We want a six-axis robot arm in the catalogue for machine shops and small foundries. One arm should load two machines with parts that now take two people and a hoist. Payload is 80 kg with gripper, reach 2,051 mm to the wrist centre. From base to flange, the axes must do 170, 140, 160, 230, 230 and 350°/s, and the last three must take load moments of 408, 408 and 206 N m. One machine often stands right behind the arm, so it has to turn half a turn either way. It should come back to a point within ±0.1 mm.

The tool face is ISO 9409-1-80-6-M8. Customers' pedestals have a plain steel top, 550 mm square; welding on it is fine, drilling isn't. Keep the arm under 650 kg without whatever stays on the pedestal, so their lift trucks can handle it. Halls run from 0 to 45 °C with coolant mist, so IP54. Machine doors snag anything loose, so no cables or hoses outside between the base and the elbow. Grippers need 6 bar air and a 17-core signal cable at the elbow. Our existing cabinet drives six 200 V servo axes, 5 kW in all, so leave that alone.

I'm counting on 400 a year, and I'd like to build the arm for about €24,000 without the cabinet. We're machine builders: we turn, mill and hob here and buy castings from a sand foundry. We can't grind gear teeth, and each assembly bay has two fitters and one hoist.

## Design

## What 80 kg does to each joint

The load weighs 785 N. A moment of 408 N m puts its centre 408/785 = 0.52 m beyond the bend axis. I make the links 145 mm forward to the shoulder, 870 to the elbow, then 150 up and 1,025 forward. Reach is 145 + 870 + √(1,025² + 150²) = 2,051 mm.

Stretched level, the load gives 785 × 1.55 = 1,220 N m at the elbow and 785 × 2.42 = 1,900 at the shoulder. I estimate the moving links at 76 kg (lower arm), 90 (elbow with motors), 24 (forearm) and 13 (wrist). They add about 350 N m at the elbow and 1,650 at the shoulder.

Rated torque is motor torque × ratio × 0.8, or the reducer's rating if that is less. Peak is 2.5 times rated.

| Axis | Motor | Ratio | Rated, N m | Static need, N m | Motor speed, rpm |
|---|---|---|---|---|---|
| S, turret | 4.4 kW | 119.5 | 2,700 | inertia only | 3,390 |
| L, shoulder | 4.4 kW | 162 | 3,680 | about 3,550 | 3,780 |
| U, elbow | 2 kW | 156 | 1,585 | about 1,570 | 4,160 |
| R, roll | 1.1 kW | 102.5 | 430 | about 418 | 3,930 |
| B, bend | 1.1 kW | 102.5 | 430 | about 418 | 3,930 |
| T, flange | 1.1 kW | 61.5 | 245 | 206 | 3,590 |

The motors run to 4,500 rpm. With the arm stretched, S turns about 770 kg m² (estimated), so its 6,750 N m peak reaches full speed in about 0.34 s, leaving out the motor's own inertia.

## Where the weight goes

| Choice | Alternative | Why it loses |
|---|---|---|
| Motor U on the elbow axis | Motor at the shoulder with a parallel link | A parallelogram can't pass its in-line position, so it stays under 180°; this elbow swings 286° |
| Motors B and T behind the elbow | Motors B and T at the wrist | 11 kg there adds 11 × 9.81 × 1.025 = 111 N m at U, where about 15 is spare |
| Lower arm held on one side | Fork round both joints | A fork needs a second bearing at each joint, hollow if the harness is to pass |
| Turret stop with a slider | Fixed dog and post | A dog and post 10° and 8° wide meet at 171° |

Mass at the elbow costs 0.87 × 9.81 = 8.5 N m per kilogram at L, so 15 kg more would use up L's margin. The links beyond the shoulder are therefore aluminium. The base and turret carry no such penalty and are iron.

The arm bolts to reducer L with 17 M10 and 6 M16. At preloads of 38 and 90 kN and a friction of 0.12, they hold 0.12 × (17 × 38 × 113 + 6 × 90 × 88) = 14,500 N m, against a peak of 9,200. Scatter in tightening and settling of the cast aluminium can use up that margin, so the joint must be worked out at its lowest preload.

## Three drives through one forearm

Three equal motors drive three concentric shafts: a roll tube of 34 mm bore, a 32 mm bend tube, and a 16 mm flange shaft. The roll tube ends at the forearm's root reducer. The other two go on to mitre gears at the wrist.

The forearm outgrows the steel by 11 × 10⁻⁶ × 920 × 40 = 0.4 mm over 40 K. Two ball bearings at the neck therefore locate the bend tube, and a roller bearing at its tail lets it slide.

We can't grind tooth flanks. Our spur gears are turned from heat-treated steel, bored and ground, and hobbed last, so no quench distorts them. The mitre gears are bought hardened and ground. All these meshes lie before a reducer, which divides their backlash. At S, 0.1 mm on a 123.75 mm pitch radius, divided by 35, gives 0.05 mm at full reach.

## Half a turn, and then a stop

A steel dog under the turret meets a slider in the base, at 171° if the slider stands in mid-track, and pushes it along its track onto a urethane buffer. The turret works to ±180° and stops at ±182°. At peak torque the dog takes 45 kN. Block buffers stand beyond both ends of L and U.

## A harness that twists

The harness runs from the base panel round a slack loop, up a 62 mm tube through reducer S, through a cast duct to the shoulder axis, up inside the lower arm, and through a second duct from the elbow axis into the elbow. Five clamps hold it, and acetal guides line each crossing. The loose lengths are 1.1 m at S and 0.8 m at L and U. The worst twist is at U: 143° either way from mid-range over 0.8 m, or 179° per metre. The air hose and user cable end at a plate on the elbow.

The four leads of motors S and L leave the turret by two glands, where a machine's door could snag them. A cast cover on three M8 screws therefore encloses them. It lies within 416 mm of the shoulder axis and over 210 mm to the side, across from the lower arm. The elbow housing reaches 390 mm from its own axis, so it stays 870 − 390 = 480 mm from the shoulder's. The forearm and wrist reach 185 mm to the side, so the bare arm clears the cover in every pose.

## Making 400 a year

Sand castings suit this number and our foundry. Cores give the hollow links their cable and gear rooms.

| Pieces | Material | Process |
|---|---|---|
| Base | cast iron | sand cast, milled |
| Turret | ductile iron | cored sand casting, milled |
| Lower arm, elbow housing, forearm, wrist housing, ducts | aluminium A356 | cored sand casting, milled |
| Motor hood, duct lid, side cover, lead cover, battery box | aluminium A356 | green-sand casting, milled |
| Elbow cap, wrist cap | aluminium 6061-T6 | turned, drilled |
| Motor plate, cheek cover | aluminium 6061-T6 | laser-cut; seats bored in the plate |
| Pedestal plate, flat covers, panels | mild steel S235 | flame- or laser-cut |
| Spur gears | 42CrMo4 | turned, bore ground, hobbed |
| Roll and bend tubes, cross shafts, idler pin | 42CrMo4 | turned, ground |
| Flange shaft | hardened shaft steel | turned, ground |
| Stop dog and slider | 42CrMo4 | milled |
| Cable tube, sleeve, cartridge, spacers, tool flange | steel C45 | turned |
| Harness and tube guides | acetal | turned |
| Steady bush | phosphor bronze | turned |
| Gaskets | NBR | die-cut |
| Battery board | FR4 | made as a circuit board |

Motors, cycloidal reducers with built-in main bearings, mitre gears, seals and connectors are bought. S and L share one motor type and R, B and T another, which leaves three types to buy and stock.

## Building it with one hoist

1. Join reducer S, dog, turret and base, then fit the cable tube.
2. Add motor S, reducer L, motor L and the lower arm.
3. Build the elbow on a bench with reducers U and R, the roll tube and two motors, and hoist it onto the arm.
4. Fit the forearm and push its shafts in from the front. Slide their gears on from behind, and close the chamber with the motor plate and motors B and T.
5. Build the wrist, draw in the harness, and fit ducts and covers.

Whether bays of two fitters can build 400 a year isn't shown: the hours per arm must be worked out.

The gearing has grease inlets and outlets with screw plugs. A 10 mm setting pin finds zero on S and L, and marks serve the other axes.

## Check against the brief

Two changes asked for below, to the end stops and over motor R's leads, are not yet in the model that follows, and they hold up its release.

| Target | Verdict |
|---|---|
| 80 kg | To be tested; on estimated masses the static need is about 4% under the rating at L, but only 1% at U |
| Reach 2,051 mm | Met |
| Six speeds | Met by motor speed; cycle time to be tested |
| 408, 408, 206 N m | T met: 245. R and B to be tested: each motor gives 5.25 × 102.5 × 0.8 = 430, only 3% above a need of about 418, which rests on an estimated weight, and the 0.8 is assumed. At B the wrist's own weight adds roughly 10 N m to 408, so a reducer of 410 N m would fall short as a continuous rating. Reducer B is therefore specified for 430; each kilogram that its maker adds for this costs 10 N m at U, where about 15 is spare |
| Half a turn each way | Met, ±180° |
| ±0.1 mm | To be tested |
| Tool face | Met: six M8 on an 80 mm circle, 100 mm spigot, 50 mm bore, 8 mm dowel hole |
| 550 mm pedestal top | Met, plate 490 mm square, welded on without drilling; the weld is still to be sized |
| Under 650 kg | Not shown: 570 kg is specified, plus a 75 kg plate; the model's masses must be added up |
| 0 to 45 °C, IP54 | To be tested; lip seals, O-rings, V-rings and gaskets close the joints. Servo motors are usually rated at 40 °C, so their maker must give the torque at 45 |
| No loose lines to the elbow | Met on the turret, where a screwed-on cover encloses the four leads of motors S and L, and from the shoulder to the elbow. On the elbow itself motor R's two short leads stand outside, where a door could snag them; they need a cover, which isn't in the model yet. How warm motors S and L run behind the cover is to be tested |
| 6 bar air, 17-core cable | Met: an 8 mm hose for 6 bar and 17 cores of 0.2 mm² reach the elbow |
| 5 kW at 200 V | Not shown: the motors' ratings add up to 14.1 kW, and L alone takes 3,550 × 2.44 = 8.7 kW to lift the stretched load at full speed. The cycle's average and peak power must be worked out, and the cabinet checked for the 84 A peaks of S and L |
| €24,000 | Not costed, which must be done before release; shared motors, sand castings, hobbed gears and stock mitre gears serve it |

The buffers are meant to hold a drive's peak torque or a sinking arm, but S's would bear 45,000/(40 × 25) = 45 N/mm² and L's up to 44,000/(40 × 42) = 26, far more than urethane normally carries, so they need larger faces. After a crash at speed they are renewed. That doesn't protect people nearby: the stops of S, L and U, with their seats and screws, must be resized and tested to catch the loaded arm from full speed, which at S means ½ × 770 × 2.97² = 3.4 kJ plus the motor's share. At the dog's 45 kN that takes over 75 mm of travel, nearly twice the thickness of S's buffer, so room for a longer track in the base has to be checked; at L and U, longer buffers may cost some swing.

I accept these trade-offs:
- The reducers are short units made for this arm, so their ratings rest on the supplier, who has yet to confirm them.
- The harness has no connector on the way, so it is replaced whole.
- Gripper lines beyond the elbow run outside.
- Hobbed teeth in heat-treated steel bear less than case-hardened, ground ones; their life at peak torque stays open until it is calculated and tested.

design.py (build123d, millimetres) builds the pieces and their assembly, and ends with product, the parts list, where each made piece names the folder of its shop programs. Its other words: bodies: what moves as one, the first standing still; joins: how the copies of a body hold; joints: a tree, each at 0 in the pose drawn; stops: copies that meet at the end of a range; couples: gears, screws, belts and cables; followers: pushed along until they touch; cables: drawn only; order: each copy with the way it comes from, and how far; show: about six seconds of the product at work; stands: false if it is held, hung or bolted down; mounted: what a wall, door or bench holds; carries: the load of its use; yearly: how many are made in a year; spec: the ratings, loads, sizes and flows of such a product; drives: what moves each axis; tools: tool points with their payload. Part 1 of 5:

FILE: design.py
"""Six-axis handling robot for 80 kg, reach 2051. The axes are S (turret), L (shoulder), U (elbow), R (roll), B (bend) and T (flange)."""
import math
from functools import cache
from typing import NamedTuple

from build123d import *


# ---------------------------------------------------------------- skeleton
PLATE_W, PLATE_T = 490, 40                      # pedestal plate
L_X, L_Z = 145, 540                             # shoulder, ahead of S and above the foot
ARM, R_Z, FORE, HAND = 870, 150, 1025, 175      # L to U, U to the roll line, U to B, B to the flange face
L_POSE, U_POSE, B_POSE = -17, 26.5, 41

PITCH = {3: 0.5, 4: 0.7, 5: 0.8, 6: 1, 8: 1.25, 10: 1.5, 12: 1.75, 16: 2, 20: 2.5}                   # ISO 261 coarse
TAP_DRILL = {3: 2.5, 4: 3.3, 5: 4.2, 6: 5, 8: 6.8, 10: 8.5, 12: 10.2, 16: 14, 20: 17.5}
CLEAR = {3: 3.4, 4: 4.5, 5: 5.5, 6: 6.6, 8: 9, 10: 11, 12: 13.5, 16: 17.5, 20: 22}                   # ISO 273 medium
HEAD = {3: 5.5, 4: 7, 5: 8.5, 6: 10, 8: 13, 10: 16, 12: 18, 16: 24, 20: 30}                          # ISO 4762
SINK = {4: 8, 5: 9.5, 6: 11, 8: 15, 10: 17.5, 12: 20, 16: 26, 20: 40}                                # counterbores and spot faces
WASHER = {6: (6.4, 11, 1.6), 8: (8.4, 15, 1.6), 10: (10.5, 18, 1.6), 16: (17, 28, 2.5)}             # ISO 7092, hardened
POINT_ANGLE, LEAD = 140, 0.8                    # drill point; lead-in chamfer of every seat
PLAY, PILOT = 0.04, 0.12                        # on the diameter: a pilot in a bored seat, and in one over 100 that lines up no shafts
FIT, PRESS, GRIP, TIGHT = 0.01, 0.02, 0.03, 0.04       # interference: a k5 journal; a pressed ring; a hub that is pressed on at the bench; a large one
BOND = 0.02                                     # play of a ring or hub that retaining compound holds, where warmth would undo a press fit or nothing could back the press up
WAY_D, ZERO_PIN = 7, 10                         # drilled grease ways; the setting pin that fixes the zeros of S and L


class Holes(NamedTuple):
    """Holes that enter at face and run along an axis, toward + (way 1) or - (way -1)."""
    axis: str
    face: float
    way: int
    at: list
    d: float
    depth: float
    tapped: bool = False
    sink: tuple = ()        # counterbore: diameter, depth
    over: float = 0         # what stands above the face is cleared this far
    fine: float = 0         # pitch, if it isn't the coarse one

    @property
    def drilled(self):
        if not self.tapped:
            return self.d, self.depth
        return self.d - self.fine if self.fine else TAP_DRILL[self.d], self.depth + 2.5 * (self.fine or PITCH[self.d])

    def section(self):
        d, deep = self.drilled
        mouth = [(self.sink[0] / 2, -self.over), (self.sink[0] / 2, self.sink[1]), (self.d / 2, self.sink[1])] if self.sink else [(self.d / 2, -self.over)]
        thread = [(self.d / 2, self.depth), (d / 2, self.depth)] if self.tapped else []
        return [(0, -self.over), *mouth, *thread, (d / 2, deep), (0, deep + d / 2 / math.tan(math.radians(POINT_ANGLE / 2)))]


class Seat(NamedTuple):
    """A bored seat with a flat floor and a lead-in."""
    axis: str
    face: float
    way: int
    at: list
    d: float
    depth: float
    lead: float = LEAD
    over: float = 0

    def section(self):
        r = self.d / 2
        mouth = [(r + self.lead, -self.over)] + [(r + self.lead, 0)] * bool(self.over and self.lead) + [(r, self.lead)] * bool(self.lead)
        return [(0, -self.over), *mouth, (r, self.depth), (0, self.depth)]


class Groove(NamedTuple):
    """A turned groove round z, from the diameter outside down to d."""
    outside: float
    d: float
    start: float
    width: float


def tapped(axis, face, way, at, size, depth):
    return Holes(axis, face, way, at, size, depth, tapped=True)


def grease_ports(axis, face, way, at, depth=11):
    """M10 x 1, for a grease gun's nipple or a plug."""
    return Holes(axis, face, way, at, 10, depth, tapped=True, fine=1)


def grease_way(ports, depth):
    """The drilled way that leads on from the ports."""
    return Holes(*ports[:4], WAY_D, depth)


def clear(axis, face, way, at, size, depth, sunk=0, over=0, washer=False):
    return Holes(axis, face, way, at, CLEAR[size], depth, sink=(WASHER[size][1] + 1 if washer else SINK[size], sunk) if sunk else (), over=over)


def zero_mark(axis, face, way, at):
    """A dimple. It lines up with one across the joint, and so tells which turn of the motor is the zero."""
    return Holes(axis, face, way, [at], 3, 1.2, over=0.5)


def point(axis, level, at=(0, 0)):
    return {"x": (level, at[0], at[1]), "y": (at[0], level, at[1]), "z": (at[0], at[1], level)}[axis]


def polar(r, angle, centre=(0, 0)):
    return centre[0] + r * math.cos(math.radians(angle)), centre[1] + r * math.sin(math.radians(angle))


def ring(r, count, start=0, centre=(0, 0)):
    return [polar(r, start + 360 * k / count, centre) for k in range(count)]


def groups(r, groups_n, start, each, step):
    """Bolt groups: each holes, step degrees apart, repeated round the circle."""
    return [polar(r, start + 360 * g / groups_n + step * (k - (each - 1) / 2)) for g in range(groups_n) for k in range(each)]


def grid(us, vs):
    return [(u, v) for u in us for v in vs]


def box(u0, u1, v0, v1, r=0):
    return [(u0, v0, r), (u1, v0, r), (u1, v1, r), (u0, v1, r)]


def inset(corners, by):
    """The same outline, moved inward all round."""
    turn = math.copysign(1, sum(a[0] * b[1] - a[1] * b[0] for a, b in zip(corners, corners[1:] + corners[:1])))
    moved = []
    for before, here, after in zip(corners[-1:] + corners[:-1], corners, corners[1:] + corners[:1]):
        a, b = ((Vector(*q[:2]) - Vector(*p[:2])).normalized() for p, q in ((before, here), (here, after)))
        shift = Vector(-a.Y - b.Y, a.X + b.X) * (turn * by / (1 + a.dot(b)))
        radius = here[2] if len(here) > 2 else 0
        moved.append((here[0] + shift.X, here[1] + shift.Y, radius and max(radius - by * math.copysign(1, turn * a.cross(b).Z), 3)))
    return moved


def round_end(r, heading, centre=(0, 0)):
    """Two corners that close an outline with a half circle, running anticlockwise."""
    return [(*polar(r * math.sqrt(2), heading + turn, centre), r) for turn in (-45, 45)]


# ---------------------------------------------------------------- base
FOOT, FOOT_T, WAIST = 227.5, 28, 197            # half width, thickness, half width between the feet
ANCHORS = grid((-200, 200), (-146, 146)) + grid((-115, 115), (-192.5, 192.5))
CONE_R, CONE_TOP_R, BASE_H, BASE_SEAT = 194, 174, 138, 148
BASE_ROOF, BASE_CEILING = 100, 118              # underside of the ring that carries reducer S, and of the pockets in it
BOX_END, BOX_W, BOX_H = -385, 120, 133          # connector box behind the base
FOOT_SIDE = [(-FOOT, -FOOT, 34), (-100, -FOOT, 70), (-45, -WAIST, 90), (45, -WAIST, 90), (100, -FOOT, 70), (FOOT, -FOOT, 34)]
GUSSET = [(-282, BOX_W - 3), (5 - FOOT, BOX_W - 3), (5 - FOOT, BOX_W + 22)]       # between the box and the foot
BATTERY_WELL, PANEL_OPENING = box(-338, -226, -86, 86, 14), box(-96, 96, 28, BASE_CEILING - 1, 5)
BATTERY_BOX, BATTERY_H, COVER_WALL = box(-356, -208, -106, 106, 8), 72, 5
DRAFT = 1.5
FRONT_X, FRONT_FACE, FRONT_COVER = 220, box(-112, 112, 34, 130), box(-100, 100, 36, 120, 6)
FRONT_WINDOW, FRONT_WEB = box(-76, 76, 46, 92, 14), 12  # the harness's loop is laid by hand through it; the web that is milled out of it
DRAIN_W, DRAIN_DEPTH = 12, 4                    # a groove under the foot

# ---------------------------------------------------------------- turret
SKIRT_D, SKIRT_Z, RIM_D, LOBE_R, RIM_Z = 360, 141, 424, 228, (228, 254)
LOBES = (-150, -102, -54), (12, 40, 68)         # where the rim is wider
LEDGE, LEDGE_T = box(-226, -150, -86, 86, 10), 18       # the straight back of the rim
DRUM_D, DECK, S_MOTOR_Z, ZERO_LUG_Z = 304, 376, 380, 168
S_MODULE, S_PINION_TEETH, S_GEAR_TEETH = 2.5, 29, 99
S_MOTOR_AT = polar(S_MODULE * (S_PINION_TEETH + S_GEAR_TEETH) / 2, 108)
L_AT, L_SEAT, L_MOTOR_Y, L_CUP = (L_X, L_Z), -75, 10, 45
CROSS_Y, CROSS_FLOOR = (-240, 255), 306         # the cable box across the back of the turret
CROSS_LEFT = [(-205, CROSS_FLOOR, 12), (-143, CROSS_FLOOR, 12), (-143, 432, 12), (-174, 432, 12), (-205, 392, 12)]
CROSS_MID = [(-205, CROSS_FLOOR, 12), (-55, CROSS_FLOOR, 12), (-55, 376, 20), (-108, 432, 12), (-174, 432, 12), (-205, 392, 12)]
CROSS_RIGHT = [(-168, CROSS_FLOOR, 12), (-55, CROSS_FLOOR, 12), (-55, 376, 20), (-108, 432, 12), (-146, 432, 12), (-168, 410, 12)]
BUFFER, BUFFER_X, BUFFER_Y, BUFFER_Z = (32, 40, 42), 120, -86, 324      # size; its back, its seat and its middle
EYE_AT, LIFT_AT, EYE_Z = (-170, -50), (279, 108), 605
GUIDE_D, GUIDE_L, GUIDE_BORE, V_RING = 110, 8, 64, (100, 112, 9)        # harness guides on the axes of L and U, and their seals as fitted
DUCT_OUT, DUCT_IN, DUCT_R, DUCT_SLOPE = -335, -276, 48, 31.5
DUCT_FLANGE, DUCT_FLANGE_T = [(-170, 285, 10), (-53, 285, 10), (-53, 326, 12), (-34, 339, 10), (-34, 357, 10), (-107, 434, 12), (-170, 434, 8)], 12      # on the cable box and on the duct; its screws
DUCT_PLAN = [(-180, -312), (-90, DUCT_OUT, 40), (120, DUCT_OUT, 20), (210, -314), (210, -200), (-180, -200)]
LOWER_DUCT = [(-163, CROSS_FLOOR, 10), (-53, CROSS_FLOOR, 10), (-53, 362, 6), *round_end(DUCT_R, DUCT_SLOPE, L_AT), (-163, 414, 12)]

# ---------------------------------------------------------------- lower arm, z along it
HUB_D, HUB_Y, HUB_OUT, BOSS_D, BOSS_Y = 320, -80, -182, 144, -272
HEAD_D, HEAD_Y, CAP_Y = 236, -104, -228
ARM_BACK, ARM_FRONT, ARM_WALL, ARM_EDGE = -35, 160, 16, 16
ARM_SIDE = [(ARM_BACK, 20), (48, 20), (48, 62, 40), (78, 116, 35), (ARM_FRONT, 128, 24), (ARM_FRONT, 750, 60), (132, 828, 100), (80, 900), (-70, 900),
            (-98, 812, 60), (-60, 742, 40), (-60, 706, 20), (ARM_BACK, 688, 24)]
ARM_OUTER = [(-266, 0), (-266, 128, 100), (-292, 215, 130), (-288, 480, 800), (-244, 715, 300), (-224, 800, 150), (-224, 920)]
ARM_INNER = [(-126, 920), (-126, 740, 200), (-166, 470, 800), (-166, 260, 200), (-148, 150, 150), (-148, 0)]
ARM_COVER, ARM_COVER_Y = box(24, 136, 262, 392, 10), -163      # over the window in its inner side by which the harness is clamped
ARM_WINDOW = [(x, z, 20) for x, z, _ in inset(ARM_COVER, 15)]
L_RANGE, L_BACK_FREE = (-90, 135), 6            # from upright; from the rear soft limit on to its buffer
# That buffer sits on a lug behind the arm's inner side, and lands on a pad on the cable box. It takes the drive's peak of 32 kN, and can be crushed by half before the arm reaches the duct
REAR_LUG_Y, REAR_LUG_Z = (-170, -122), (264, 312)
REAR_LUG = [(ARM_BACK, -183), (20, -183), (20, -166, 6), (-14, REAR_LUG_Y[1], 8), (ARM_BACK, REAR_LUG_Y[1], 3)]
REAR_LANDING = [polar(ARM_BACK - BUFFER[0], L_BACK_FREE - L_RANGE[0], polar(along, 90 + L_BACK_FREE - L_RANGE[0], L_AT)) for along in REAR_LUG_Z]
REAR_PAD = [(*REAR_LANDING[0], 3), (*REAR_LANDING[1], 3), (REAR_LANDING[1][0] - 3, 424), (REAR_LANDING[0][0] + 3, 424)]
U_RANGE, U_FREE = (-206, 80), 1.5               # against the lower arm; from a soft limit on to its buffer
U_LUG_W, U_LUG_R, U_LUG_Y = 44, 160, -86        # the lug under the elbow that carries both U buffers

# ---------------------------------------------------------------- elbow, x along the forearm
SIDE_Y, FAR_Y, NOSE_Y, BACK_X, WING_X, NOSE_X, CHIN_X = -70, 245, 95, -80, 69, 272, 229
TOP_Z, SHELF_Z, BELLY_Z, ELBOW_WALL = 270, 62, -90, 12
ELBOW_SIDE = [(BACK_X, BELLY_Z), (205, BELLY_Z), (CHIN_X, -30), (CHIN_X, SHELF_Z), (NOSE_X, SHELF_Z), (NOSE_X, TOP_Z), (BACK_X, TOP_Z)]
U_SEAT, U_RING_D, R_SEAT, R_AT, DUCT_PAD_Y = -100, 264, 305, (0, R_Z), -78
STRIKER_Y, STRIKER_ENDS = -118, (-90 + U_RANGE[1] + U_FREE, 270 + U_RANGE[0] - U_FREE)      # the lobe on the U ring; where the arm's lug stands when it meets a buffer
STRIKER_FLANKS = [[polar(U_LUG_W / 2 + BUFFER[0], angle + side, polar(along, angle)) for along in (122, 168, 108, 128)] for angle, side in zip(STRIKER_ENDS, (90, -90))]
STRIKER = [(*STRIKER_FLANKS[0][0], 3), (*STRIKER_FLANKS[0][1], 4), (*polar(180, sum(STRIKER_ENDS) / 2), 150), (*STRIKER_FLANKS[1][1], 4), (*STRIKER_FLANKS[1][0], 3)]
TUNNEL_D, TUNNEL_BORE, R_BOSS_AT = 72, 58, (182, 112)       # the cast tunnel that shuts the roll tube off from the harness; the boss of its grease inlet
HOOD = [(BACK_X, box(-68, FAR_Y, -5, 268, 16)), (-168, box(-66, 243, -3, 266, 16)), (-196, box(-65, 242, -2, 251, 16)), (-243, box(-54, 231, 0, 199, 16))]
HOOD_STEP_X, HOOD_STEP = -160, box(-100, -48, 250, 300, 10)     # the step in its near top edge
UPPER_R, UPPER_SLOPE, UPPER_Y = 57, 48.5, (-340, -310, -282)    # face of the lid, its joint, back of the duct
UPPER_DUCT = [*round_end(UPPER_R, 180 + UPPER_SLOPE), (234, 178, 14), (234, 244, 14), (186, 244, 40), (112, 213, 60)]
UPPER_LEG = [(147, 165, 14), (212, 165, 14), (233, 189, 14), (233, 243, 14), (194, 243, 20)]       # its back is slanted, to clear the arm with the U buffer crushed
UPPER_FOOT = [(138, 148, 12), (206, 130, 12), (254, 140, 12), (254, 265, 12), (138, 265, 12)]
LID_SCREWS = [polar(side, UPPER_SLOPE + 90, polar(along, UPPER_SLOPE)) for along in (70, 216) for side in (-46, 46)]
SIDE_COVER = [(BACK_X + 2, BELLY_Z + 2, 10), (203, BELLY_Z + 2, 10), (CHIN_X - 2, -30, 10), (CHIN_X - 2, SHELF_Z - 2, 10), (WING_X, SHELF_Z - 2, 16), (WING_X, TOP_Z - 2, 10), (BACK_X + 2, TOP_Z - 2, 10)]

# ---------------------------------------------------------------- forearm and wrist
ROOT_X, ROOT_T, ROOT_PAD, ROOT_D, NECK_D = 404, 28, 1, 150, 68
KNUCKLE_D, KNUCKLE_Y, B_FLANGE_D = 112, (-50, 46), 140
FORK_Y, RING_D, RING_Y, CAP_FACE = (-53, 49), 182, -108, -135
CROSS_MODULE, CROSS_TEETH = 2, 44               # spur pair in the far cheek
CROSS_X, CHEEK_R, CHEEK_Y = CROSS_MODULE * CROSS_TEETH, 59, 94
CHEEK = [*round_end(CHEEK_R, 180), *round_end(CHEEK_R, 0, (CROSS_X, 0))]
T_SEAT, HAND_D = 148, 140

# ---------------------------------------------------------------- bought drives
class Key(NamedTuple):
    """A parallel key to DIN 6885: its section, length, and the depths of its seat and of the hub's keyway."""
    w: float
    h: float
    length: float
    sunk: float
    way: float
    form: str = "AB"


class Keyseat(NamedTuple):
    """A keyseat on +x, from start toward way. For a key of form A it is closed; for one of form AB it runs out at its shaft's end, where the square end lies under a washer or circlip."""
    key: Key
    radius: float
    start: float
    way: int

    def outline(self, run_out=0):
        half, tail, nose = self.key.w / 2, self.start - self.way * run_out, self.start + self.way * self.key.length
        if self.key.form == "A":
            return key_outline(self.key, (self.start + nose) / 2)
        return [(-half, tail), (half, tail), (half, nose, half), (-half, nose, half)]


class Plug(NamedTuple):
    """An angled round plug: its thread, and how high over the socket's mouth and how far aside its outlet lies."""
    d: float
    pitch: float
    high: float
    reach: float
    rating: str


class Motor(NamedTuple):
    """A flanged, sealed AC servo motor. The flange face is z = 0 and the shaft points to +z; stator, brake and encoder end at these lengths behind it."""
    kilowatts: float
    square: float
    flange: float
    spigot: float
    bolt_r: float
    screw: int
    stator: float
    brake: float
    encoder: float
    encoder_d: float
    shaft_d: float
    shaft: float
    key: Key
    end_screw: int
    newton_metres: float
    holding: float          # of its spring-applied brake, N m
    grams: float
    plug: Plug

    @property
    def name(self):
        return f"AC servo motor 200 V {self.kilowatts:g} kW, {self.newton_metres:g} N m, up to 4500 rpm, with 24 V brake of {self.holding:g} N m, shaft seal, absolute encoder and thermal protector"

    def bolts(self, centre=(0, 0)):
        return ring(self.bolt_r, 4, 45, centre)

    @property
    def sockets(self):
        """Where the power socket and the encoder socket stand: (x, z)."""
        return (self.square / 2 - 2, -(self.stator + self.brake) / 2), (self.encoder_d / 2, -self.brake - 13)


class Reducer(NamedTuple):
    """A two-stage cycloidal reducer with its own main bearings and output seal. Its case seats on z = 0, and its output face lies at z = face."""
    kind: str
    ratio: int
    newton_metres: float
    flange_d: float
    flange: float
    body_d: float
    body: float
    pilot_d: float
    pilot: float
    carrier_d: float
    face: float
    input_d: float
    case_bolts: tuple       # size, places
    carrier_bolts: tuple    # (size, places), ...
    thread: float
    grams: tuple            # case, carrier, input, a main bearing, a cycloid disc
    spigot: tuple = ()      # on the output face: diameter, height
    hollow: float = 0
    dowels: tuple = (0, ())     # in the output face: diameter, places
    ways: list = ()             # places of the grease ways through the carrier
    ring_off: float = 3         # from the pilot to the middle of the O-ring, which lies inside the case's bolt holes

    @property
    def name(self):
        return f"{self.kind}, i {self.ratio}, {self.newton_metres} N m"

    @property
    def ring_d(self):
        return self.pilot_d + 2 * self.ring_off


class Gear(NamedTuple):
    """A spur gear along z: teeth from z = first to last, on a turned blank."""
    module: float
    teeth: int
    first: float
    last: float
    bore: float
    blank: list
    key: Key = None


# At the motors' peak torque no key bears more than 100 N/mm2, without help from its hub's fit. The tubes have keys of the low form, and the thin bend tube the next smaller one.
KEY_5, KEY_6, KEY_6_LOW, KEY_8_LOW = Key(5, 5, 18, 3, 2.3), Key(6, 6, 18, 3.5, 2.8), Key(6, 4, 18, 2.5, 1.7), Key(8, 5, 18, 3, 2.2, "A")
LARGE_PLUG = Plug(40, 1.5, 34, 76, "4 poles 600 V 75 A (150 A for 5 s) and 4 poles 20 A")
POWER_PLUG, SIGNAL_PLUG = Plug(23, 1, 22, 48, "6 poles 600 V 30 A"), Plug(17, 1, 17, 38, "10 poles")
BIG = Motor(4.4, 180, 18, 114.3, 100, 12, 165, 215, 265, 110, 35, 79, Key(10, 8, 60, 5, 3.3), 10, 28.4, 43, 29000, LARGE_PLUG)
MID = Motor(2, 130, 12, 110, 72.5, 8, 135, 179, 215, 90, 24, 55, Key(8, 7, 40, 4, 3.3), 8, 12.7, 19, 12000, LARGE_PLUG)
SMALL = Motor(1.1, 100, 10, 70, 57.5, 6, 104, 132, 165, 60, 16, 26, KEY_5, 5, 5.25, 8, 5500, POWER_PLUG)
SPIGOT_H, SHOULDER, SOCKET_H = 3, 4, 13         # of every motor: its spigot, the shoulder of its shaft, its sockets

L_GROUP = 28.5                                  # the first of three bolt groups; its last small bolt would lie under the arm
L_SMALL_BOLTS, L_LARGE_BOLTS, L_PINS = [place for k, place in enumerate(groups(113, 3, L_GROUP, 6, 13)) if k != 5], groups(88, 3, L_GROUP, 2, 20), ring(102, 3, L_GROUP)
L_SMALL_THREAD = 22                             # depth of the small bolts' threads, in the thin rim of the carrier
R_BOLT_R, R_GROUPS, R_BOLT_STEP = 65, (45, 135, 225, 315), 12
B_BOLTS = groups(42, 3, 90, 3, 30) + groups(25, 3, 90, 2, 40)
S_WAY_R = 95
# The reducers are short units made for this arm, with their main bearings built in. Their pins, cranks, rollers and the room between them, which the grease passes, are left out
S_GEARBOX = Reducer("hollow cycloidal reducer S", 35, 2700, 330, 30, 280, 62, 280, 30, 240, 72, 100, (12, ring(152.5, 16, 11.25)), ((16, ring(95, 12, 15)),), 26, (16700, 15200, 2700, 1150, 4100), (120, 5), 71,
                    ways=[(0, -S_WAY_R)])
L_GEARBOX = Reducer("cycloidal reducer L", 162, 3700, 300, 30, 256, 62, 256, 50, 244, 75, 54, (12, ring(139, 16, 11.25)), ((10, L_SMALL_BOLTS), (16, L_LARGE_BOLTS)), 28, (9000, 18700, 1500, 1400, 6000),
                    dowels=(10, L_PINS[:1]), ways=[polar(94, -46)], ring_off=2)
U_GEARBOX = Reducer("cycloidal reducer U with motor flange", 156, 1600, 214, 18, 176, 36, 176, 22, 164, 45, 40, (10, ring(98, 12, 15)), ((10, ring(68, 18, 10)),), 20, (4600, 5300, 450, 280, 1300),
                    dowels=(8, [polar(58, 80)]), ways=ring(58, 2), ring_off=2)
R_GEARBOX = Reducer("hollow cycloidal reducer R", 41, 490, 180, 17, 154, 96, 130, 18, 146, 99, 58, (6, ring(83.5, 12, 15)), ((6, groups(R_BOLT_R, 4, R_GROUPS[0], 4, R_BOLT_STEP)),), 15, (5200, 2800, 900, 550, 650), (72, 4), 38,
                    dowels=(6, [(R_BOLT_R, 0)]))
B_GEARBOX = Reducer("cycloidal reducer B", 41, 430, 140, 14, 114, 58, 90, 4, 104, 68, 28, (6, ring(63, 12, 15)), ((8, B_BOLTS),), 14, (2900, 1200, 300, 210, 190), dowels=(8, [polar(42, 30), polar(42, 150)]))
T_GEARBOX = Reducer("cycloidal reducer T", 41, 245, 140, 11, 108, 11, 108, 33, 90, 15, 28, (5, ring(62, 12, 15)), ((6, ring(33, 12, 15)),), 11, (1500, 1060, 140, 90, 210), (50, 2), dowels=(5, [(-40, 0)]))
INPUT_FLOAT = 0.6                               # round the input gears of L and U, which are bolted onto their motors' shafts and go in with them
EFFICIENCY, PEAK = 0.8, 2.5                     # of a whole train; a motor's peak over its rated torque
O_CORD, O_GROOVE = 2, (2.8, 1.6)                # O-ring cord; width and depth of its groove, which squeeze it by 20%
CARRIER_RING, SLEEVE_RING = 132, 66             # mean diameters of the O-rings under carrier S and under the support sleeve
GASKET_T, GASKET_GAP = 1, 0.8                   # flat gaskets, as cut and as squeezed


def hub(bore, tip, first, last, hub_d, start, sunk=0, sink_d=0, chamfer=0.5):
    """The blank of a gear whose hub, hub_d across, runs from start to the teeth. Its far end may be sunk for a washer."""
    far = [(sink_d / 2, last), (sink_d / 2, last - sunk), (bore / 2, last - sunk)] if sunk else [(bore / 2 + 0.5, last), (bore / 2, last - 0.5)]
    near = [(hub_d / 2, start), (hub_d / 2, first)] if start < first else []
    return [(bore / 2, start + chamfer), (bore / 2 + chamfer, start), *near, (tip / 2, first), (tip / 2, last), *far]


# ---------------------------------------------------------------- S drive
S_SEAT = BASE_SEAT + S_GEARBOX.face
S_GEAR_Z, S_ROOF, S_FLOOR = 263, 292, 306       # underside of the centre gear; roof of its chamber; floor of the cable room
S_GEAR = Gear(S_MODULE, S_GEAR_TEETH, 0, 22, 100, [(50, 0.5), (50.5, 0), (S_MODULE * (S_GEAR_TEETH + 2) / 2, 0), (S_MODULE * (S_GEAR_TEETH + 2) / 2, 22), (108, 22), (104, 12), (50, 12)])
S_GEAR_HOLES = clear("z", 12, -1, ring(58, 6), 6, 13)
S_PINION = Gear(S_MODULE, S_PINION_TEETH, 89, 115, 35, hub(35, S_MODULE * (S_PINION_TEETH + 2), 89, 115, 56, 0, 39.5, 46), BIG.key)
TUBE_D, TUBE_BORE, TUBE_Z = 70, 62, BASE_CEILING + 2
CABLE_TUBE = [(TUBE_BORE / 2 + 2, -8), (52, -8), (52, 0), (TUBE_D / 2 - PLAY / 2, 0), (TUBE_D / 2 - PLAY / 2, 184), (TUBE_D / 2 - 1, 188), (TUBE_BORE / 2 + 1, 188), (TUBE_BORE / 2, 186), (TUBE_BORE / 2, -6)]
TUBE_GROOVE = Groove(TUBE_D, TUBE_D - 2 * O_GROOVE[1], 8, O_GROOVE[0])
TUBE_HOLES = clear("z", -8, 1, ring(44, 4, 45), 6, 9)
TUBE_ENDS = CABLE_TUBE[0][1], CABLE_TUBE[6][1]  # a flared plastic guide in each end keeps the harness off the steel
BARB_R, BARB_AT, BARB_PLAY, BARB_GROOVE_W = TUBE_BORE / 2 + 0.35, 9, 0.2, 3     # the guide's barb snaps into a groove in the bore
TUBE_GUIDE = [(31, 8), (28.5, 6), (27, 2), (27, -10), (28.5, -12), (BARB_R - 0.7, -12), (BARB_R, -BARB_AT - 0.5), (BARB_R, 0), (34.5, 0), (34.5, 7), (33.5, 8)]
TUBE_GUIDE_NECK = Groove(2 * BARB_R, TUBE_BORE - BARB_PLAY / 2, -BARB_AT, BARB_AT)
BARB_GROOVES = [Groove(TUBE_BORE + 1, TUBE_BORE, start, BARB_GROOVE_W) for start in (TUBE_ENDS[0] + BARB_AT - BARB_PLAY, TUBE_ENDS[1] - BARB_AT + BARB_PLAY - BARB_GROOVE_W)]

# ---------------------------------------------------------------- S stop, under the skirt
# A dog at the back of the reducer's case meets a slider at the front of the base, and pushes it along its track onto a buffer. So S passes 180 degrees either way, and stops 2 further on.
# The drive's peak of 45 kN bends the dog's tooth with 410 N/mm2, and shears its four screws with 135.
S_RANGE, S_FREE = 180, 2
TRACK_R, TRACK_W, TRACK_Z, SLIDER_PLAY = 146, 32, 112, 0.6
DOG_R, DOG_T, STOP_BUFFER = (141, 165), 15, (40, 25)
DOG_HALF, TOOTH_HALF, SLIDER_HALF, NOSE_HALF = 39, 5, 14, 4             # degrees to each side of the middle
DOG_TOP, NOSE_TOP = S_SEAT - S_GEARBOX.flange, S_SEAT - S_GEARBOX.body - 1      # the reducer's body keeps the slider down
SLIDER_R, SLIDER_TOP = [TRACK_R + side * (TRACK_W - SLIDER_PLAY) / 2 for side in (-1, 1)], TRACK_Z + STOP_BUFFER[1]
SLIDER_TRAVEL = TOOTH_HALF + NOSE_HALF + S_FREE
TRACK_HALF = SLIDER_TRAVEL + SLIDER_HALF + math.degrees(math.asin(STOP_BUFFER[0] / 2 / TRACK_R))
STOP_POCKETS = Seat("z", BASE_H, -1, [polar(TRACK_R, side * TRACK_HALF) for side in (1, -1)], STOP_BUFFER[0], BASE_H - TRACK_Z, lead=0)
DOG_HOLES = clear("z", DOG_TOP - DOG_T, 1, [(x, y) for x, y in S_GEARBOX.case_bolts[1] if x > polar(DOG_R[0], DOG_HALF)[0]], 12, DOG_T + 1)

# ---------------------------------------------------------------- wrist drive in the elbow
MODULE, WHEEL_TEETH, PINION_TEETH, T_TEETH = 2, 50, 20, 30
WHEEL_TIP = MODULE * (WHEEL_TEETH + 2)
IDLER_AT = (MODULE * WHEEL_TEETH, R_Z)
RB_MOTOR_AT = (IDLER_AT[0] + MODULE * (WHEEL_TEETH + PINION_TEETH) / 2, R_Z)
T_MOTOR_AT = (0, R_Z + MODULE * (T_TEETH + PINION_TEETH) / 2)
PLATE_X, WALL_X = (-35, -17), 56                # motor plate; front wall of the gear chamber
BEARINGS = {"6202": (15, 35, 11), "6909": (45, 68, 12), "NU1006": (30, 55, 13), "6906": (30, 47, 9), "6814": (70, 90, 10)}
SEALS = {"S": (TUBE_D, 90, 10), "R": (32, 45, 7), "B": (B_FLANGE_D, 152, 6), "Support": (75, 83, 4)}
WAVE_GAP = 0.5                                  # a wave washer presses the idlers' stack against the faced wall; its gap grows by what the four bearings are under their full width
B_IDLER_X = PLATE_X[1] + WAVE_GAP
IDLER_STEP = (WALL_X - B_IDLER_X) / 2
R_IDLER_X, SPACER_L = B_IDLER_X + IDLER_STEP, IDLER_STEP - 2 * BEARINGS["6202"][2]
SPACER = [(7.5 + PLAY, 0), (11, 0), (11, SPACER_L), (7.5 + PLAY, SPACER_L)]
PIN_X, PIN_D = (-25, 65), 15
PIN_R, PIN_FOOT_R = (PIN_D - FIT) / 2, (PIN_D + PRESS) / 2      # the idlers' inner rings stand still, and slide on it; its foot is pressed into the wall
T_GEAR_X, TAIL_X, R_BEARING_X = 4, 31, 68       # shoulder of the flange gear; where the bend gear, the tail bearing and the roll gear meet; the roll bearing
HUB_L, T_HUB_D, T_JOURNAL, B_JOURNAL, B_INPUT_D = 19, 26, 14, 30, 22      # each hub slides on by hand; its shaft ends half a millimetre short, so that the end screw clamps it
B_BORE = B_JOURNAL + FIT - GRIP                 # of the mitre pinion: P7, as the neck bearings pass over the same journal
PINION = Gear(MODULE, PINION_TEETH, 15, 29, 16, hub(16, MODULE * (PINION_TEETH + 2), 15, 29, 28, 0, 6.5, 23), KEY_5)
IDLER = Gear(MODULE, WHEEL_TEETH, 0, 32, 35, [(17.5 - FIT / 2, 0.5), (18, 0), (WHEEL_TIP / 2, 0), (WHEEL_TIP / 2, 32), (14, 32), (14, 22), (17.5 - FIT / 2, 22)])
R_GEAR = Gear(MODULE, WHEEL_TEETH, 6, 20, 45, [(27.5 + BOND / 2, 0.5), (28, 0), (33, 0), (33, 6), (WHEEL_TIP / 2, 6), (WHEEL_TIP / 2, 20), (31, 20), (31, 32), (23, 32), (22.5, 31.5), (22.5, 13), (27.5 + BOND / 2, 13)], KEY_8_LOW)
B_GEAR = Gear(MODULE, WHEEL_TEETH, 15, 29, B_JOURNAL, [(B_JOURNAL / 2, 0.5), (15.5, 0), (19, 0), (19, 4), (30, 4), (30, 15), (WHEEL_TIP / 2, 15), (WHEEL_TIP / 2, 29), (22, 29), (22, 18), (B_JOURNAL / 2, 18)], KEY_6_LOW)
T_GEAR = Gear(MODULE, T_TEETH, 5, HUB_L, T_JOURNAL, hub(T_JOURNAL, MODULE * (T_TEETH + 2), 5, HUB_L, 28, 0, chamfer=0.3), KEY_5)      # it stops on 30 mm2 of the shaft's shoulder
CROSS_GEAR = Gear(CROSS_MODULE, CROSS_TEETH, 8, 22, T_JOURNAL, hub(T_JOURNAL, CROSS_MODULE * (CROSS_TEETH + 2), 8, 22, T_HUB_D, 0, 22 - HUB_L, 23), KEY_5)
THINNED = 0.02                                  # each gear, in modules: 0.08 of backlash a mesh, and at S 0.1, which is 0.05 at full reach
SHIM = 1                                        # chosen on assembly: one sets each mitre pair's backlash, and one the flange shaft's end float
# teeth, face, front and back from the apex, hub
B_PINION, B_WHEEL, T_MITRE = (30, 10, 26, 57, 42), (30, 10, 26, 26 + HUB_L, 42), (20, 8, 15, 15 + HUB_L, T_HUB_D)
MITRE_SET_SCREW = tapped("y", B_PINION[4] / 2, -1, [(0, 48)], 4, 6)
R_TUBE = [(17, 45), (22, 45), (22.5 + TIGHT / 2, 46), (22.5 + TIGHT / 2, TAIL_X + 32), (25, TAIL_X + 32), (25, R_BEARING_X), (22.5 + FIT / 2, R_BEARING_X), (22.5 + FIT / 2, 86), (22 - PLAY / 2, 89),
          (22 - PLAY / 2, 311), (21.5, 312), (17, 312)]
R_KEYSEATS = Keyseat(KEY_8_LOW, 22.5, R_TUBE[0][1] + 2, 1), Keyseat(KEY_8_LOW, 22, R_TUBE[-1][1] - 2, -1)
R_GROOVE, B_GROOVE = Groove(45, 42.5, R_BEARING_X + BEARINGS["6909"][2], 1.85), Groove(B_JOURNAL, 28.6, TAIL_X - 18 - 1.6, 1.6)      # DIN 471: before the roll bearing, behind the bend gear
THRUST, RACE_T = (16, 29, 2), 1                 # needle cage NTB1629 between two races AS1629, at each end of the bend tube
THRUST_L, T_SHAFT_D, T_SHOULDERS = THRUST[2] + 2 * RACE_T, THRUST[0], (T_GEAR_X, FORE - T_MITRE[3])
B_TUBE_X, B_TUBE_D, B_TUBE_BORE = (T_SHOULDERS[0] + SHIM + THRUST_L + PLAY, T_SHOULDERS[1] - SHIM - THRUST_L), SEALS["R"][0], 20
B_SHOULDERS = TAIL_X + BEARINGS["NU1006"][2], FORE - B_PINION[3] - SHIM - 2 * BEARINGS["6906"][2]
B_KEYSEATS = Keyseat(KEY_6_LOW, B_JOURNAL / 2, B_GROOVE.start + B_GROOVE.width, 1), Keyseat(KEY_6_LOW, B_JOURNAL / 2, B_TUBE_X[1], -1)
T_SHAFT_X = T_SHOULDERS[0] - HUB_L + 0.5, T_SHOULDERS[1] + HUB_L - 0.5
T_KEYSEATS = [Keyseat(KEY_5, T_JOURNAL / 2, end, way) for end, way in zip(T_SHAFT_X, (1, -1))]
# Two sealed needle bearings carry each end of the flange shaft, and shut the way between the two grease rooms. A greased bush steadies its middle, so that it would whirl at 9000 rpm; it runs at 2400.
NEEDLE, NEEDLE_DEPTH = (T_SHAFT_D, 22, 16), 64
NEEDLE_X = B_TUBE_X[0], B_TUBE_X[0] + NEEDLE_DEPTH - NEEDLE[2], B_TUBE_X[1] - NEEDLE_DEPTH, B_TUBE_X[1] - NEEDLE[2]
STEADY_X, STEADY_R, STEADY_BORE, STEADY_L = round(sum(B_TUBE_X) / 2), B_TUBE_BORE / 2 - 0.1, T_SHAFT_D + 0.06, 20
STEADY = [(STEADY_BORE / 2, 0.8 - STEADY_L / 2), (STEADY_BORE / 2 + 0.8, -STEADY_L / 2), (STEADY_R - 0.3, -STEADY_L / 2), (STEADY_R, 0.3 - STEADY_L / 2),
          (STEADY_R, STEADY_L / 2 - 0.3), (STEADY_R - 0.3, STEADY_L / 2), (STEADY_BORE / 2 + 0.8, STEADY_L / 2), (STEADY_BORE / 2, STEADY_L / 2 - 0.8)]
STEADY_GROOVE = Groove(2 * STEADY_R, 18.6, -2.5, 5)                     # retaining compound is fed into it by the hole that the set screw then closes
STEADY_TAP = tapped("x", B_TUBE_D / 2, -1, [(0, STEADY_X)], 4, 8)
T_SEAT_R, CROSS_R, CROSS_GEAR_Y = (T_JOURNAL - BOND) / 2, (BEARINGS["6202"][0] + FIT) / 2, 66
CROSS_Y_ENDS, CROSS_BEARINGS = (T_MITRE[2] + 0.5, CROSS_GEAR_Y + HUB_L - 0.5), (T_MITRE[3] + SHIM, CROSS_GEAR_Y - BEARINGS["6202"][2])
CROSS_SHAFT = [(0, CROSS_Y_ENDS[0]), (6.5, CROSS_Y_ENDS[0]), (T_SEAT_R, CROSS_Y_ENDS[0] + 1), (T_SEAT_R, T_MITRE[3] + 0.3), (CROSS_R, T_MITRE[3] + 0.6), (CROSS_R, CROSS_BEARINGS[0] + BEARINGS["6202"][2]),
               (9.5, CROSS_BEARINGS[0] + BEARINGS["6202"][2]), (9.5, CROSS_BEARINGS[1]), (CROSS_R, CROSS_BEARINGS[1]), (CROSS_R, CROSS_GEAR_Y - 0.6), (T_SEAT_R, CROSS_GEAR_Y - 0.3),
               (T_SEAT_R, CROSS_Y_ENDS[1] - 1), (6.5, CROSS_Y_ENDS[1]), (0, CROSS_Y_ENDS[1])]
CROSS_KEYSEATS = [Keyseat(KEY_5, T_JOURNAL / 2, end, way) for end, way in zip(CROSS_Y_ENDS, (1, -1))]
CARTRIDGE_D, CARTRIDGE_FLANGE, GEAR_FLOOR, SUPPORT_Y = 44, (64, 4), 69, 56
CARTRIDGE_BORE = [(14.5, GEAR_FLOOR), (14.5, CROSS_GEAR_Y), (17.5 + BOND / 2, CROSS_GEAR_Y), (17.5 + BOND / 2, CROSS_BEARINGS[0]), (18, CROSS_BEARINGS[0] - 0.5), (CARTRIDGE_D / 2 - 0.6, CROSS_BEARINGS[0] - 0.5),
                  (CARTRIDGE_D / 2 - PLAY / 2, CROSS_BEARINGS[0] + 0.5)]
SLEEVE = [*CARTRIDGE_BORE, (CARTRIDGE_D / 2 - PLAY / 2, KNUCKLE_Y[1]), (37.5, KNUCKLE_Y[1]), (37.5, SUPPORT_Y - 0.5), (37, SUPPORT_Y), (35 + FIT / 2, SUPPORT_Y), (35 + FIT / 2, GEAR_FLOOR - 1), (34.4, GEAR_FLOOR)]
CARTRIDGE_Y = GEAR_FLOOR - CARTRIDGE_FLANGE[1]
CARTRIDGE = [*CARTRIDGE_BORE, (CARTRIDGE_D / 2 - PLAY / 2, CARTRIDGE_Y), (CARTRIDGE_FLANGE[0] / 2, CARTRIDGE_Y), (CARTRIDGE_FLANGE[0] / 2, GEAR_FLOOR)]
SLEEVE_HOLES = clear("z", GEAR_FLOOR, -1, ring(28, 4, 45), 5, 24, sunk=8)
CARTRIDGE_HOLES = clear("z", GEAR_FLOOR, -1, ring(27, 3, 60), 4, 5)


def end_taps(*ends):
    """For the screws that hold hubs on their shafts: (level, way)."""
    return [tapped("z", level, way, [(0, 0)], 5, 12) for level, way in ends]


def dowel_holes(reducer, axis, face, way, centre=(0, 0)):
    """Each output is centred by its pilot, and clocked by a dowel twice as long as thick."""
    d, places = reducer.dowels
    return Holes(axis, face, way, [(u + centre[0], v + centre[1]) for u, v in places], d, d + 1.5)


def mates(holes, face, size, depth, centre=(0, 0), axis=None, way=None):
    """The tapped holes that take the screws of a pattern of clearance holes."""
    return tapped(axis or holes.axis, face, way or holes.way, [(u + centre[0], v + centre[1]) for u, v in holes.at], size, depth)


def case_taps(reducer, axis, face, way, depth, centre=(0, 0)):
    size, places = reducer.case_bolts
    return tapped(axis, face, way, [(u + centre[0], v + centre[1]) for u, v in places], size, depth)


# ---------------------------------------------------------------- seats and holes: base
ANCHOR_HOLES = clear("z", FOOT_T, -1, ANCHORS, 20, FOOT_T + 4, sunk=1, over=4)
PEDESTAL = box(-PLATE_W / 2, PLATE_W / 2, -PLATE_W / 2, PLATE_W / 2, 8)
PLATE_TAPS = tapped("z", PLATE_T, -1, ANCHORS, 20, PLATE_T + 5)
FOOT_HOLES = Holes("z", FOOT_T, -1, grid((-186, 186), (-200, 200)), 9, FOOT_T + 4)                  # pilots for the site's dowels
BASE_PORTS = grease_ports("z", BASE_H, -1, grid((-69, 69), (-120, 120)), BASE_H - BASE_ROOF + 2)    # they hold the base on the machine, and are plugged
S_INLET = grease_ports("y", 188, -1, [(0, 119)])                                                    # fresh grease rises through reducer S and leaves by the turret
S_WAYS = grease_way(S_INLET, S_INLET.face - S_WAY_R + 2), Holes("z", BASE_SEAT, -1, [(0, S_WAY_R)], WAY_D, BASE_SEAT - S_INLET.at[0][1])
S_ZERO_AT = (194, 0)
BASE_ZERO = Holes("z", 126, -1, [S_ZERO_AT], ZERO_PIN, 28)                                          # a setting pin stands in it, and is lifted into the turret's lug at S = 0
S_CARRIER_HOLES = clear("z", BASE_ROOF, 1, S_GEARBOX.carrier_bolts[0][1], 16, BASE_SEAT - BASE_ROOF + 4, sunk=2)
S_PILOT = Seat("z", BASE_SEAT, -1, [(0, 0)], S_GEARBOX.spigot[0] + PILOT, S_GEARBOX.spigot[1] + 1)
TUBE_FACE = Seat("z", BASE_CEILING, 1, [(0, 0)], 108, TUBE_Z - BASE_CEILING, lead=0)
TUBE_SEAT = Seat("z", TUBE_Z, 1, [(0, 0)], TUBE_D, 23)
TUBE_TAPS = mates(TUBE_HOLES, TUBE_Z, 6, 12)
BATTERY_HOLES = clear("z", BASE_SEAT + BATTERY_H, -1, grid((-346, -218), (-96, 96)), 5, BATTERY_H + 3)
BATTERY_TAPS = mates(BATTERY_HOLES, BASE_SEAT, 5, 11)
BOARD, BOARD_T, BOARD_AT, BOARD_Z = (84, 70), 1.6, (-282, 0), BASE_SEAT + BATTERY_H - 14           # battery board
BOARD_R, BOARD_PLUG_X = 2, -28
BOARD_HOLES = Holes("z", BOARD_T, -1, grid((-37, 37), (-30, 30)), 3.2, 2)
CELL_X, CELL_Y = 26, 17                        # two AA holders, and the holes for their pegs
CELL_PEGS = Holes("z", BOARD_T, -1, [(side * 23.24, y - side * 6) for y in (CELL_Y, -CELL_Y) for side in (-1, 1)], 2.64, 2)
BOARD_TAPS = mates(BOARD_HOLES, BOARD_Z, 3, 8, BOARD_AT, way=1)
SHEET_T, PANEL = 4, box(-116, 116, 10, 142, 5)
PANEL_HOLES = clear("x", BOX_END - SHEET_T, 1, grid((-106, 15, 106), (19, 133)), 5, SHEET_T + 1)
PANEL_TAPS = mates(PANEL_HOLES, BOX_END, 5, 10)
FRONT_HOLES = clear("x", FRONT_X + SHEET_T, -1, grid((-91, 91), (45, 111)), 6, SHEET_T + 1)
FRONT_TAPS = mates(FRONT_HOLES, FRONT_X, 6, 11)
PANEL_PLUGS, PANEL_WINDOW, SOCKET_SCREWS = grid((-75, -15, 45), (73,)), (35, 82), grid((-16, 16), (-51.5, 51.5))       # bulkhead housings of size 16 B, 57 wide over their levers
PANEL_PLUG_TAPS = tapped("x", BOX_END - SHEET_T, 1, [(y + u, z + v) for y, z in PANEL_PLUGS for u, v in SOCKET_SCREWS], 4, SHEET_T + 2)
LOOM_Z, LOOM_D = 62, 26                         # the harness in the base; across the lines that go on up the arm
BASE_CLAMP, ARM_CLAMP, DUCT_CLAMP = (38, 33, 20), (LOOM_D, 24, 14), (LOOM_D, 33, 1)      # harness clamps: bore, and the loop's place beside and above the screw
BASE_CLAMP_TAP = tapped("z", LOOM_Z - BASE_CLAMP[2], -1, [(-240, -BASE_CLAMP[1])], 6, 12)
EARTH_TAP, LUG_T, LUG_L, TOOTHED_T = tapped("z", 41, -1, [(-285, -58)], 6, 12), 1, 24, 0.7          # earth point on a faced, bare post
BULKHEAD = 16                                   # thread of the air fittings and of the user socket
PANEL_AIR = Holes("x", BOX_END - SHEET_T, 1, [(85, 73)], BULKHEAD + 0.5, SHEET_T + 1)

# ---------------------------------------------------------------- seats and holes: turret
SKIRT_BORE = 336
S_CASE_SEAT = Seat("z", S_SEAT, 1, [(0, 0)], S_GEARBOX.pilot_d + PLAY, S_GEARBOX.pilot + 1)
S_CASE_TAPS = case_taps(S_GEARBOX, "z", S_SEAT, 1, 21)
S_SEAL_SEAT = Seat("z", S_ROOF, 1, [(0, 0)], SEALS["S"][1], SEALS["S"][2])
S_MOTOR_SEAT = Seat("z", S_MOTOR_Z, -1, [S_MOTOR_AT], BIG.spigot + PLAY, SPIGOT_H + 2)
S_MOTOR_TAPS = tapped("z", S_MOTOR_Z, -1, BIG.bolts(S_MOTOR_AT), BIG.screw, 24)
RIM_HOLES = Holes("z", RIM_Z[1], -1, [polar(200, angle) for angle in (-92, -40, 30, 56)], 9, 28)
EYE_TAPS = tapped("z", EYE_Z, -1, [EYE_AT, LIFT_AT], 16, 30)
EYE_PAD_TAPS = tapped("z", EYE_Z, -1, [(-58, -56)], 12, 20)                                         # for the shipping bracket
TURRET_ZERO = Holes("z", ZERO_LUG_Z, 1, [S_ZERO_AT], ZERO_PIN, 20)
L_CASE_SEAT = Seat("y", L_SEAT, 1, [L_AT], L_GEARBOX.pilot_d + PLAY, L_GEARBOX.pilot + 0.5)
L_CASE_TAPS = case_taps(L_GEARBOX, "y", L_SEAT, 1, 24, L_AT)
L_CUP_FLOOR, L_MOTOR_PAD = L_MOTOR_Y - 2, box(L_X - 90, L_X + 90, L_Z - 90, L_Z + 90, 26)
L_MOTOR_SEAT = Seat("y", L_MOTOR_Y, -1, [L_AT], BIG.spigot + PLAY, 31)                              # right through, so that it is cut in one set-up with the reducer's
L_MOTOR_TAPS = tapped("y", L_MOTOR_Y, -1, BIG.bolts(L_AT), BIG.screw, 20)
L_ZERO_AT = (119, 160)                          # from the L axis; the pin that locks the arm for shipping also fixes L = 0
LOCK_HOLE = Holes("y", L_SEAT + 4, 1, [(L_X + L_ZERO_AT[0], L_Z + L_ZERO_AT[1])], ZERO_PIN, 28)
BUFFER_HOLE = clear("z", BUFFER[0], -1, [(0, 0)], 6, BUFFER[0] + 0.01, sunk=20)
BUFFER_TAP = tapped("x", BUFFER_X, -1, [(BUFFER_Y - BUFFER[1] / 2, BUFFER_Z)], 6, 11)
LOOM_X, LOOM_RISE = -112, 4.7                   # the harness in the cable box, and the angle at which it climbs
CLIP_BORE, CLIP_WALL = LOOM_D, 12               # the clip that holds it between axes S and L
CLIP_HOLE = clear("x", CROSS_RIGHT[1][0], -1, [(-215, 359)], 8, CLIP_WALL + 2)
CLIP_REACH = CLIP_HOLE.face - CLIP_WALL - LOOM_X
SWITCH_TAPS = [tapped("y", -138, 1, grid((68, 100), (284, 330)), 6, 10), tapped("y", -160, 1, [(-38, 314), (-38, 272)], 6, 8)]
S_OUTLET, L_INLETS = grease_ports("y", -138, 1, [(122, 283)]), grease_ports("y", L_CUP_FLOOR, -1, ring(110, 2, 90, L_AT), 32)
S_OUTLET_WAY = grease_way(S_OUTLET, 102)._replace(d=WAY_D + 1)
END_T, END_COVER = 6, inset(CROSS_LEFT, -2)

END_HOLES = clear("y", CROSS_Y[1] + END_T, -1, [(-198, 314), (-150, 314), (-150, 424), (-198, 388)], 5, END_T + 1)
END_TAPS = mates(END_HOLES, CROSS_Y[1], 5, 10)
GLAND, GLAND_WAYS = 25, ((11, -3.5), (5, 6))    # thread; each cable's diameter and its place above the middle
GLAND_HOLES = Holes("y", CROSS_Y[1] + END_T, -1, [(-174, 340), (-174, 378)], GLAND + 0.5, END_T + 1)
# The cover over the leads of motors S and L: its outline; its rear edge beside the plugs, its rear edge elsewhere, and its front; the side of motor S's seat, on which its feet stand
LEAD_COVER, LEAD_COVER_Y, LEAD_FACE = [(-200, 308, 16), (180, 308, 16), (180, 477, 16), (0, 477, 16), (0, 631, 16), (-200, 631, 16)], (212, 268, 356), S_MOTOR_AT[1] + 93
LEAD_COVER_HOLES = clear("y", LEAD_COVER_Y[2], -1, grid((-85, -40, 5), (334,)), 8, LEAD_COVER_Y[2] - LEAD_FACE + 1, sunk=60)
LEAD_COVER_TAPS = mates(LEAD_COVER_HOLES, LEAD_FACE, 8, 16)
DUCT_HOLES = clear("y", CROSS_Y[0] - DUCT_FLANGE_T, 1, [(-160, 295), (-63, 295), (-44, 349), (-162, 426)], 6, DUCT_FLANGE_T + 1)
DUCT_TAPS = mates(DUCT_HOLES, CROSS_Y[0], 6, DUCT_FLANGE_T + 2)
DUCT_DOWEL = (6, 16)
TURRET_DOWELS, DUCT_DOWELS = (Holes("y", CROSS_Y[0], way, grid((-143, -80), (295,)), DUCT_DOWEL[0], DUCT_DOWEL[1] / 2 + 1) for way in (1, -1))
LEDGE_TAPS = tapped("z", RIM_Z[1], -1, grid((-215,), (-75, 75)), 6, 12)

# ---------------------------------------------------------------- seats and holes: lower arm
L_FACE, U_FACE = L_SEAT - L_GEARBOX.face, U_SEAT - U_GEARBOX.face
PILOT_DEPTH, HUB_RELIEF, HEAD_RELIEF = 5, 140, 96
HUB_BORE, HEAD_BORE = Seat("y", HUB_Y, -1, [(0, 0)], L_GEARBOX.flange_d + 4, 42, lead=0), Seat("y", HEAD_Y, -1, [(0, ARM)], U_GEARBOX.flange_d + 6, 28, lead=0)      # milled, as they turn close round the reducers
HUB_PILOT = Seat("y", L_FACE + PILOT_DEPTH, -1, [(0, 0)], L_GEARBOX.carrier_d + PILOT, PILOT_DEPTH)
HUB_SMALL_HOLES = clear("y", HUB_OUT, 1, L_SMALL_BOLTS, 10, 36, sunk=12, over=8, washer=True)
HUB_LARGE_HOLES = clear("y", HUB_OUT, 1, L_LARGE_BOLTS, 16, 36, sunk=17, over=9, washer=True)
HUB_DOWEL, HUB_JACKS = dowel_holes(L_GEARBOX, "y", L_FACE, -1)._replace(depth=34), tapped("y", HUB_OUT, 1, L_PINS[1:], 10, 36)
HUB_PAD_TAPS = tapped("y", HUB_OUT - 9, 1, [polar(79, -14), polar(79, -35)], 6, 10)
L_OUTLET = grease_ports("y", HUB_OUT - 2, 1, L_GEARBOX.ways)
L_WAY = grease_way(L_OUTLET, 36)
L_LUG_Y = BUFFER_Y - 4
LUG_ZERO = Holes("y", L_LUG_Y, -1, [L_ZERO_AT], ZERO_PIN, 20)
GUIDE_SEAT = Seat("y", BOSS_Y, 1, [(0, 0)], GUIDE_D, GUIDE_L)
ARM_EARTH_TAP = tapped("y", -190, 1, [(-20, -30)], 6, 12)                                           # on a faced, bare post inside the boss
ARM_CLAMP_TAP = tapped("y", -265, -1, [(86, 305)], 6, 12)                                           # on a faced post across from the window
ARM_COVER_HOLES = clear("y", ARM_COVER_Y + SHEET_T, -1, [corner[:2] for corner in inset(ARM_COVER, 10)], 6, SHEET_T + 1)
ARM_COVER_TAPS = mates(ARM_COVER_HOLES, ARM_COVER_Y, 6, 12)
REAR_BUFFER_TAP = tapped("x", ARM_BACK, 1, [(sum(REAR_LUG_Y) / 2, sum(REAR_LUG_Z) / 2)], 6, 11)
ARM_PAD_TAPS = tapped("x", ARM_FRONT + 3, -1, grid((-214,), (166, 200)), 6, 10)                     # for the user's hose bracket
U_BUFFER_TAPS = [tapped("x", side * U_LUG_W / 2, -side, [(U_LUG_Y - BUFFER[1] / 2, ARM - U_LUG_R)], 6, 11) for side in (1, -1)]
HEAD_PILOT = Seat("y", U_FACE + PILOT_DEPTH, -1, [(0, ARM)], U_GEARBOX.carrier_d + PILOT, PILOT_DEPTH)
ARM_VENTS = [Holes("y", L_FACE, -1, ring(36, 2), 9, 38), Holes("y", U_FACE, -1, ring(30, 2, 0, (0, ARM)), 9, 25)]      # they vent the pilots, and hold the arm on the machine
HEAD_FLOOR = -168
HEAD_HOLES = clear("y", HEAD_FLOOR, 1, [(u, v + ARM) for u, v in U_GEARBOX.carrier_bolts[0][1]], 10, 26, sunk=7, over=1, washer=True)
HEAD_DOWEL, HEAD_MARK = dowel_holes(U_GEARBOX, "y", U_FACE, -1, (0, ARM)), zero_mark("z", ARM + HEAD_D / 2, -1, (0, HEAD_Y - 6))
U_PORTS = [grease_ports("x", side * (HEAD_D / 2 + 1), -side, [(U_FACE - 9, ARM)]) for side in (1, -1)]      # inlet and outlet
U_WAYS = [grease_way(port, 63) for port in U_PORTS] + [Holes("y", U_FACE, -1, [(u, v + ARM) for u, v in U_GEARBOX.ways], WAY_D - 1, 9)]
CAP_RECESS = Seat("y", CAP_Y - 14, 1, [(0, ARM)], HEAD_D + 6, 14, lead=0)
CAP_SEAT = Seat("y", CAP_Y, 1, [(0, ARM)], 190, 8)
CAP_H = 34
ELBOW_CAP = [(GUIDE_D / 2 + 0.5, -CAP_H), (90, -CAP_H), (94, -32), (105, -10), (HEAD_D / 2 - 1.5, -10), (HEAD_D / 2, -8.5), (HEAD_D / 2, 0), (95 - PILOT / 2, 0), (95 - PILOT / 2, 4), (94, 5), (88, 5), (84, -19), (80, -23),
             (52, -23), (52, GUIDE_L - CAP_H), (GUIDE_D / 2, GUIDE_L - CAP_H), (GUIDE_D / 2, 0.5 - CAP_H)]
GUIDE_R = GUIDE_D / 2 + 0.05
GUIDE = [(GUIDE_BORE / 2 + 4, -6), (V_RING[0] / 2 - 1, -6), (V_RING[0] / 2, -5), (V_RING[0] / 2, 0), (GUIDE_R, 0), (GUIDE_R, GUIDE_L - 1), (GUIDE_R - 0.6, GUIDE_L), (GUIDE_BORE / 2 + 4, GUIDE_L),
         (GUIDE_BORE / 2 + 1, GUIDE_L - 2), (GUIDE_BORE / 2, GUIDE_L - 5), (GUIDE_BORE / 2, -1), (GUIDE_BORE / 2 + 1, -4)]
LOWER_LIP_Y, UPPER_LIP_Y, UPPER_RING_Y, LIP_LAND = BOSS_Y - V_RING[2], CAP_Y - CAP_H - V_RING[2], CAP_Y - CAP_H - 2, 120       # faced lands in the ducts, on which the V-rings run
ELBOW_CAP_HOLES = clear("z", -10, 1, ring(111.5, 4, 0), 5, 11, sunk=4)
CAP_TAPS = mates(ELBOW_CAP_HOLES, CAP_Y, 5, 12, (0, ARM), axis="y")

# ---------------------------------------------------------------- seats and holes: elbow
U_CASE_SEAT = Seat("y", U_SEAT, 1, [(0, 0)], U_GEARBOX.pilot_d + PILOT, U_GEARBOX.pilot + 2)
U_CASE_TAPS = case_taps(U_GEARBOX, "y", U_SEAT, 1, 20)
U_MOTOR_Y = -50
R_CASE_SEAT = Seat("x", R_SEAT, -1, [R_AT], R_GEARBOX.pilot_d + PILOT, R_GEARBOX.pilot + 2)
R_CASE_TAPS = case_taps(R_GEARBOX, "x", R_SEAT, -1, 15, R_AT)
R_MOTOR_X, R_MOTOR_PAD = WING_X + 2, box(RB_MOTOR_AT[0] - 52, RB_MOTOR_AT[0] + 52, R_Z - 52, R_Z + 52, 14)
R_MOTOR_SEAT = Seat("x", R_MOTOR_X, -1, [RB_MOTOR_AT], SMALL.spigot + PLAY, R_MOTOR_X - WALL_X + 0.5)
R_MOTOR_TAPS = tapped("x", R_MOTOR_X, -1, SMALL.bolts(RB_MOTOR_AT), SMALL.screw, 9.5)      # blind, so that no grease passes the O-ring
R_BEARING_SEAT = Seat("x", WALL_X, 1, [R_AT], BEARINGS["6909"][1] + BOND, R_GROOVE.start - WALL_X)
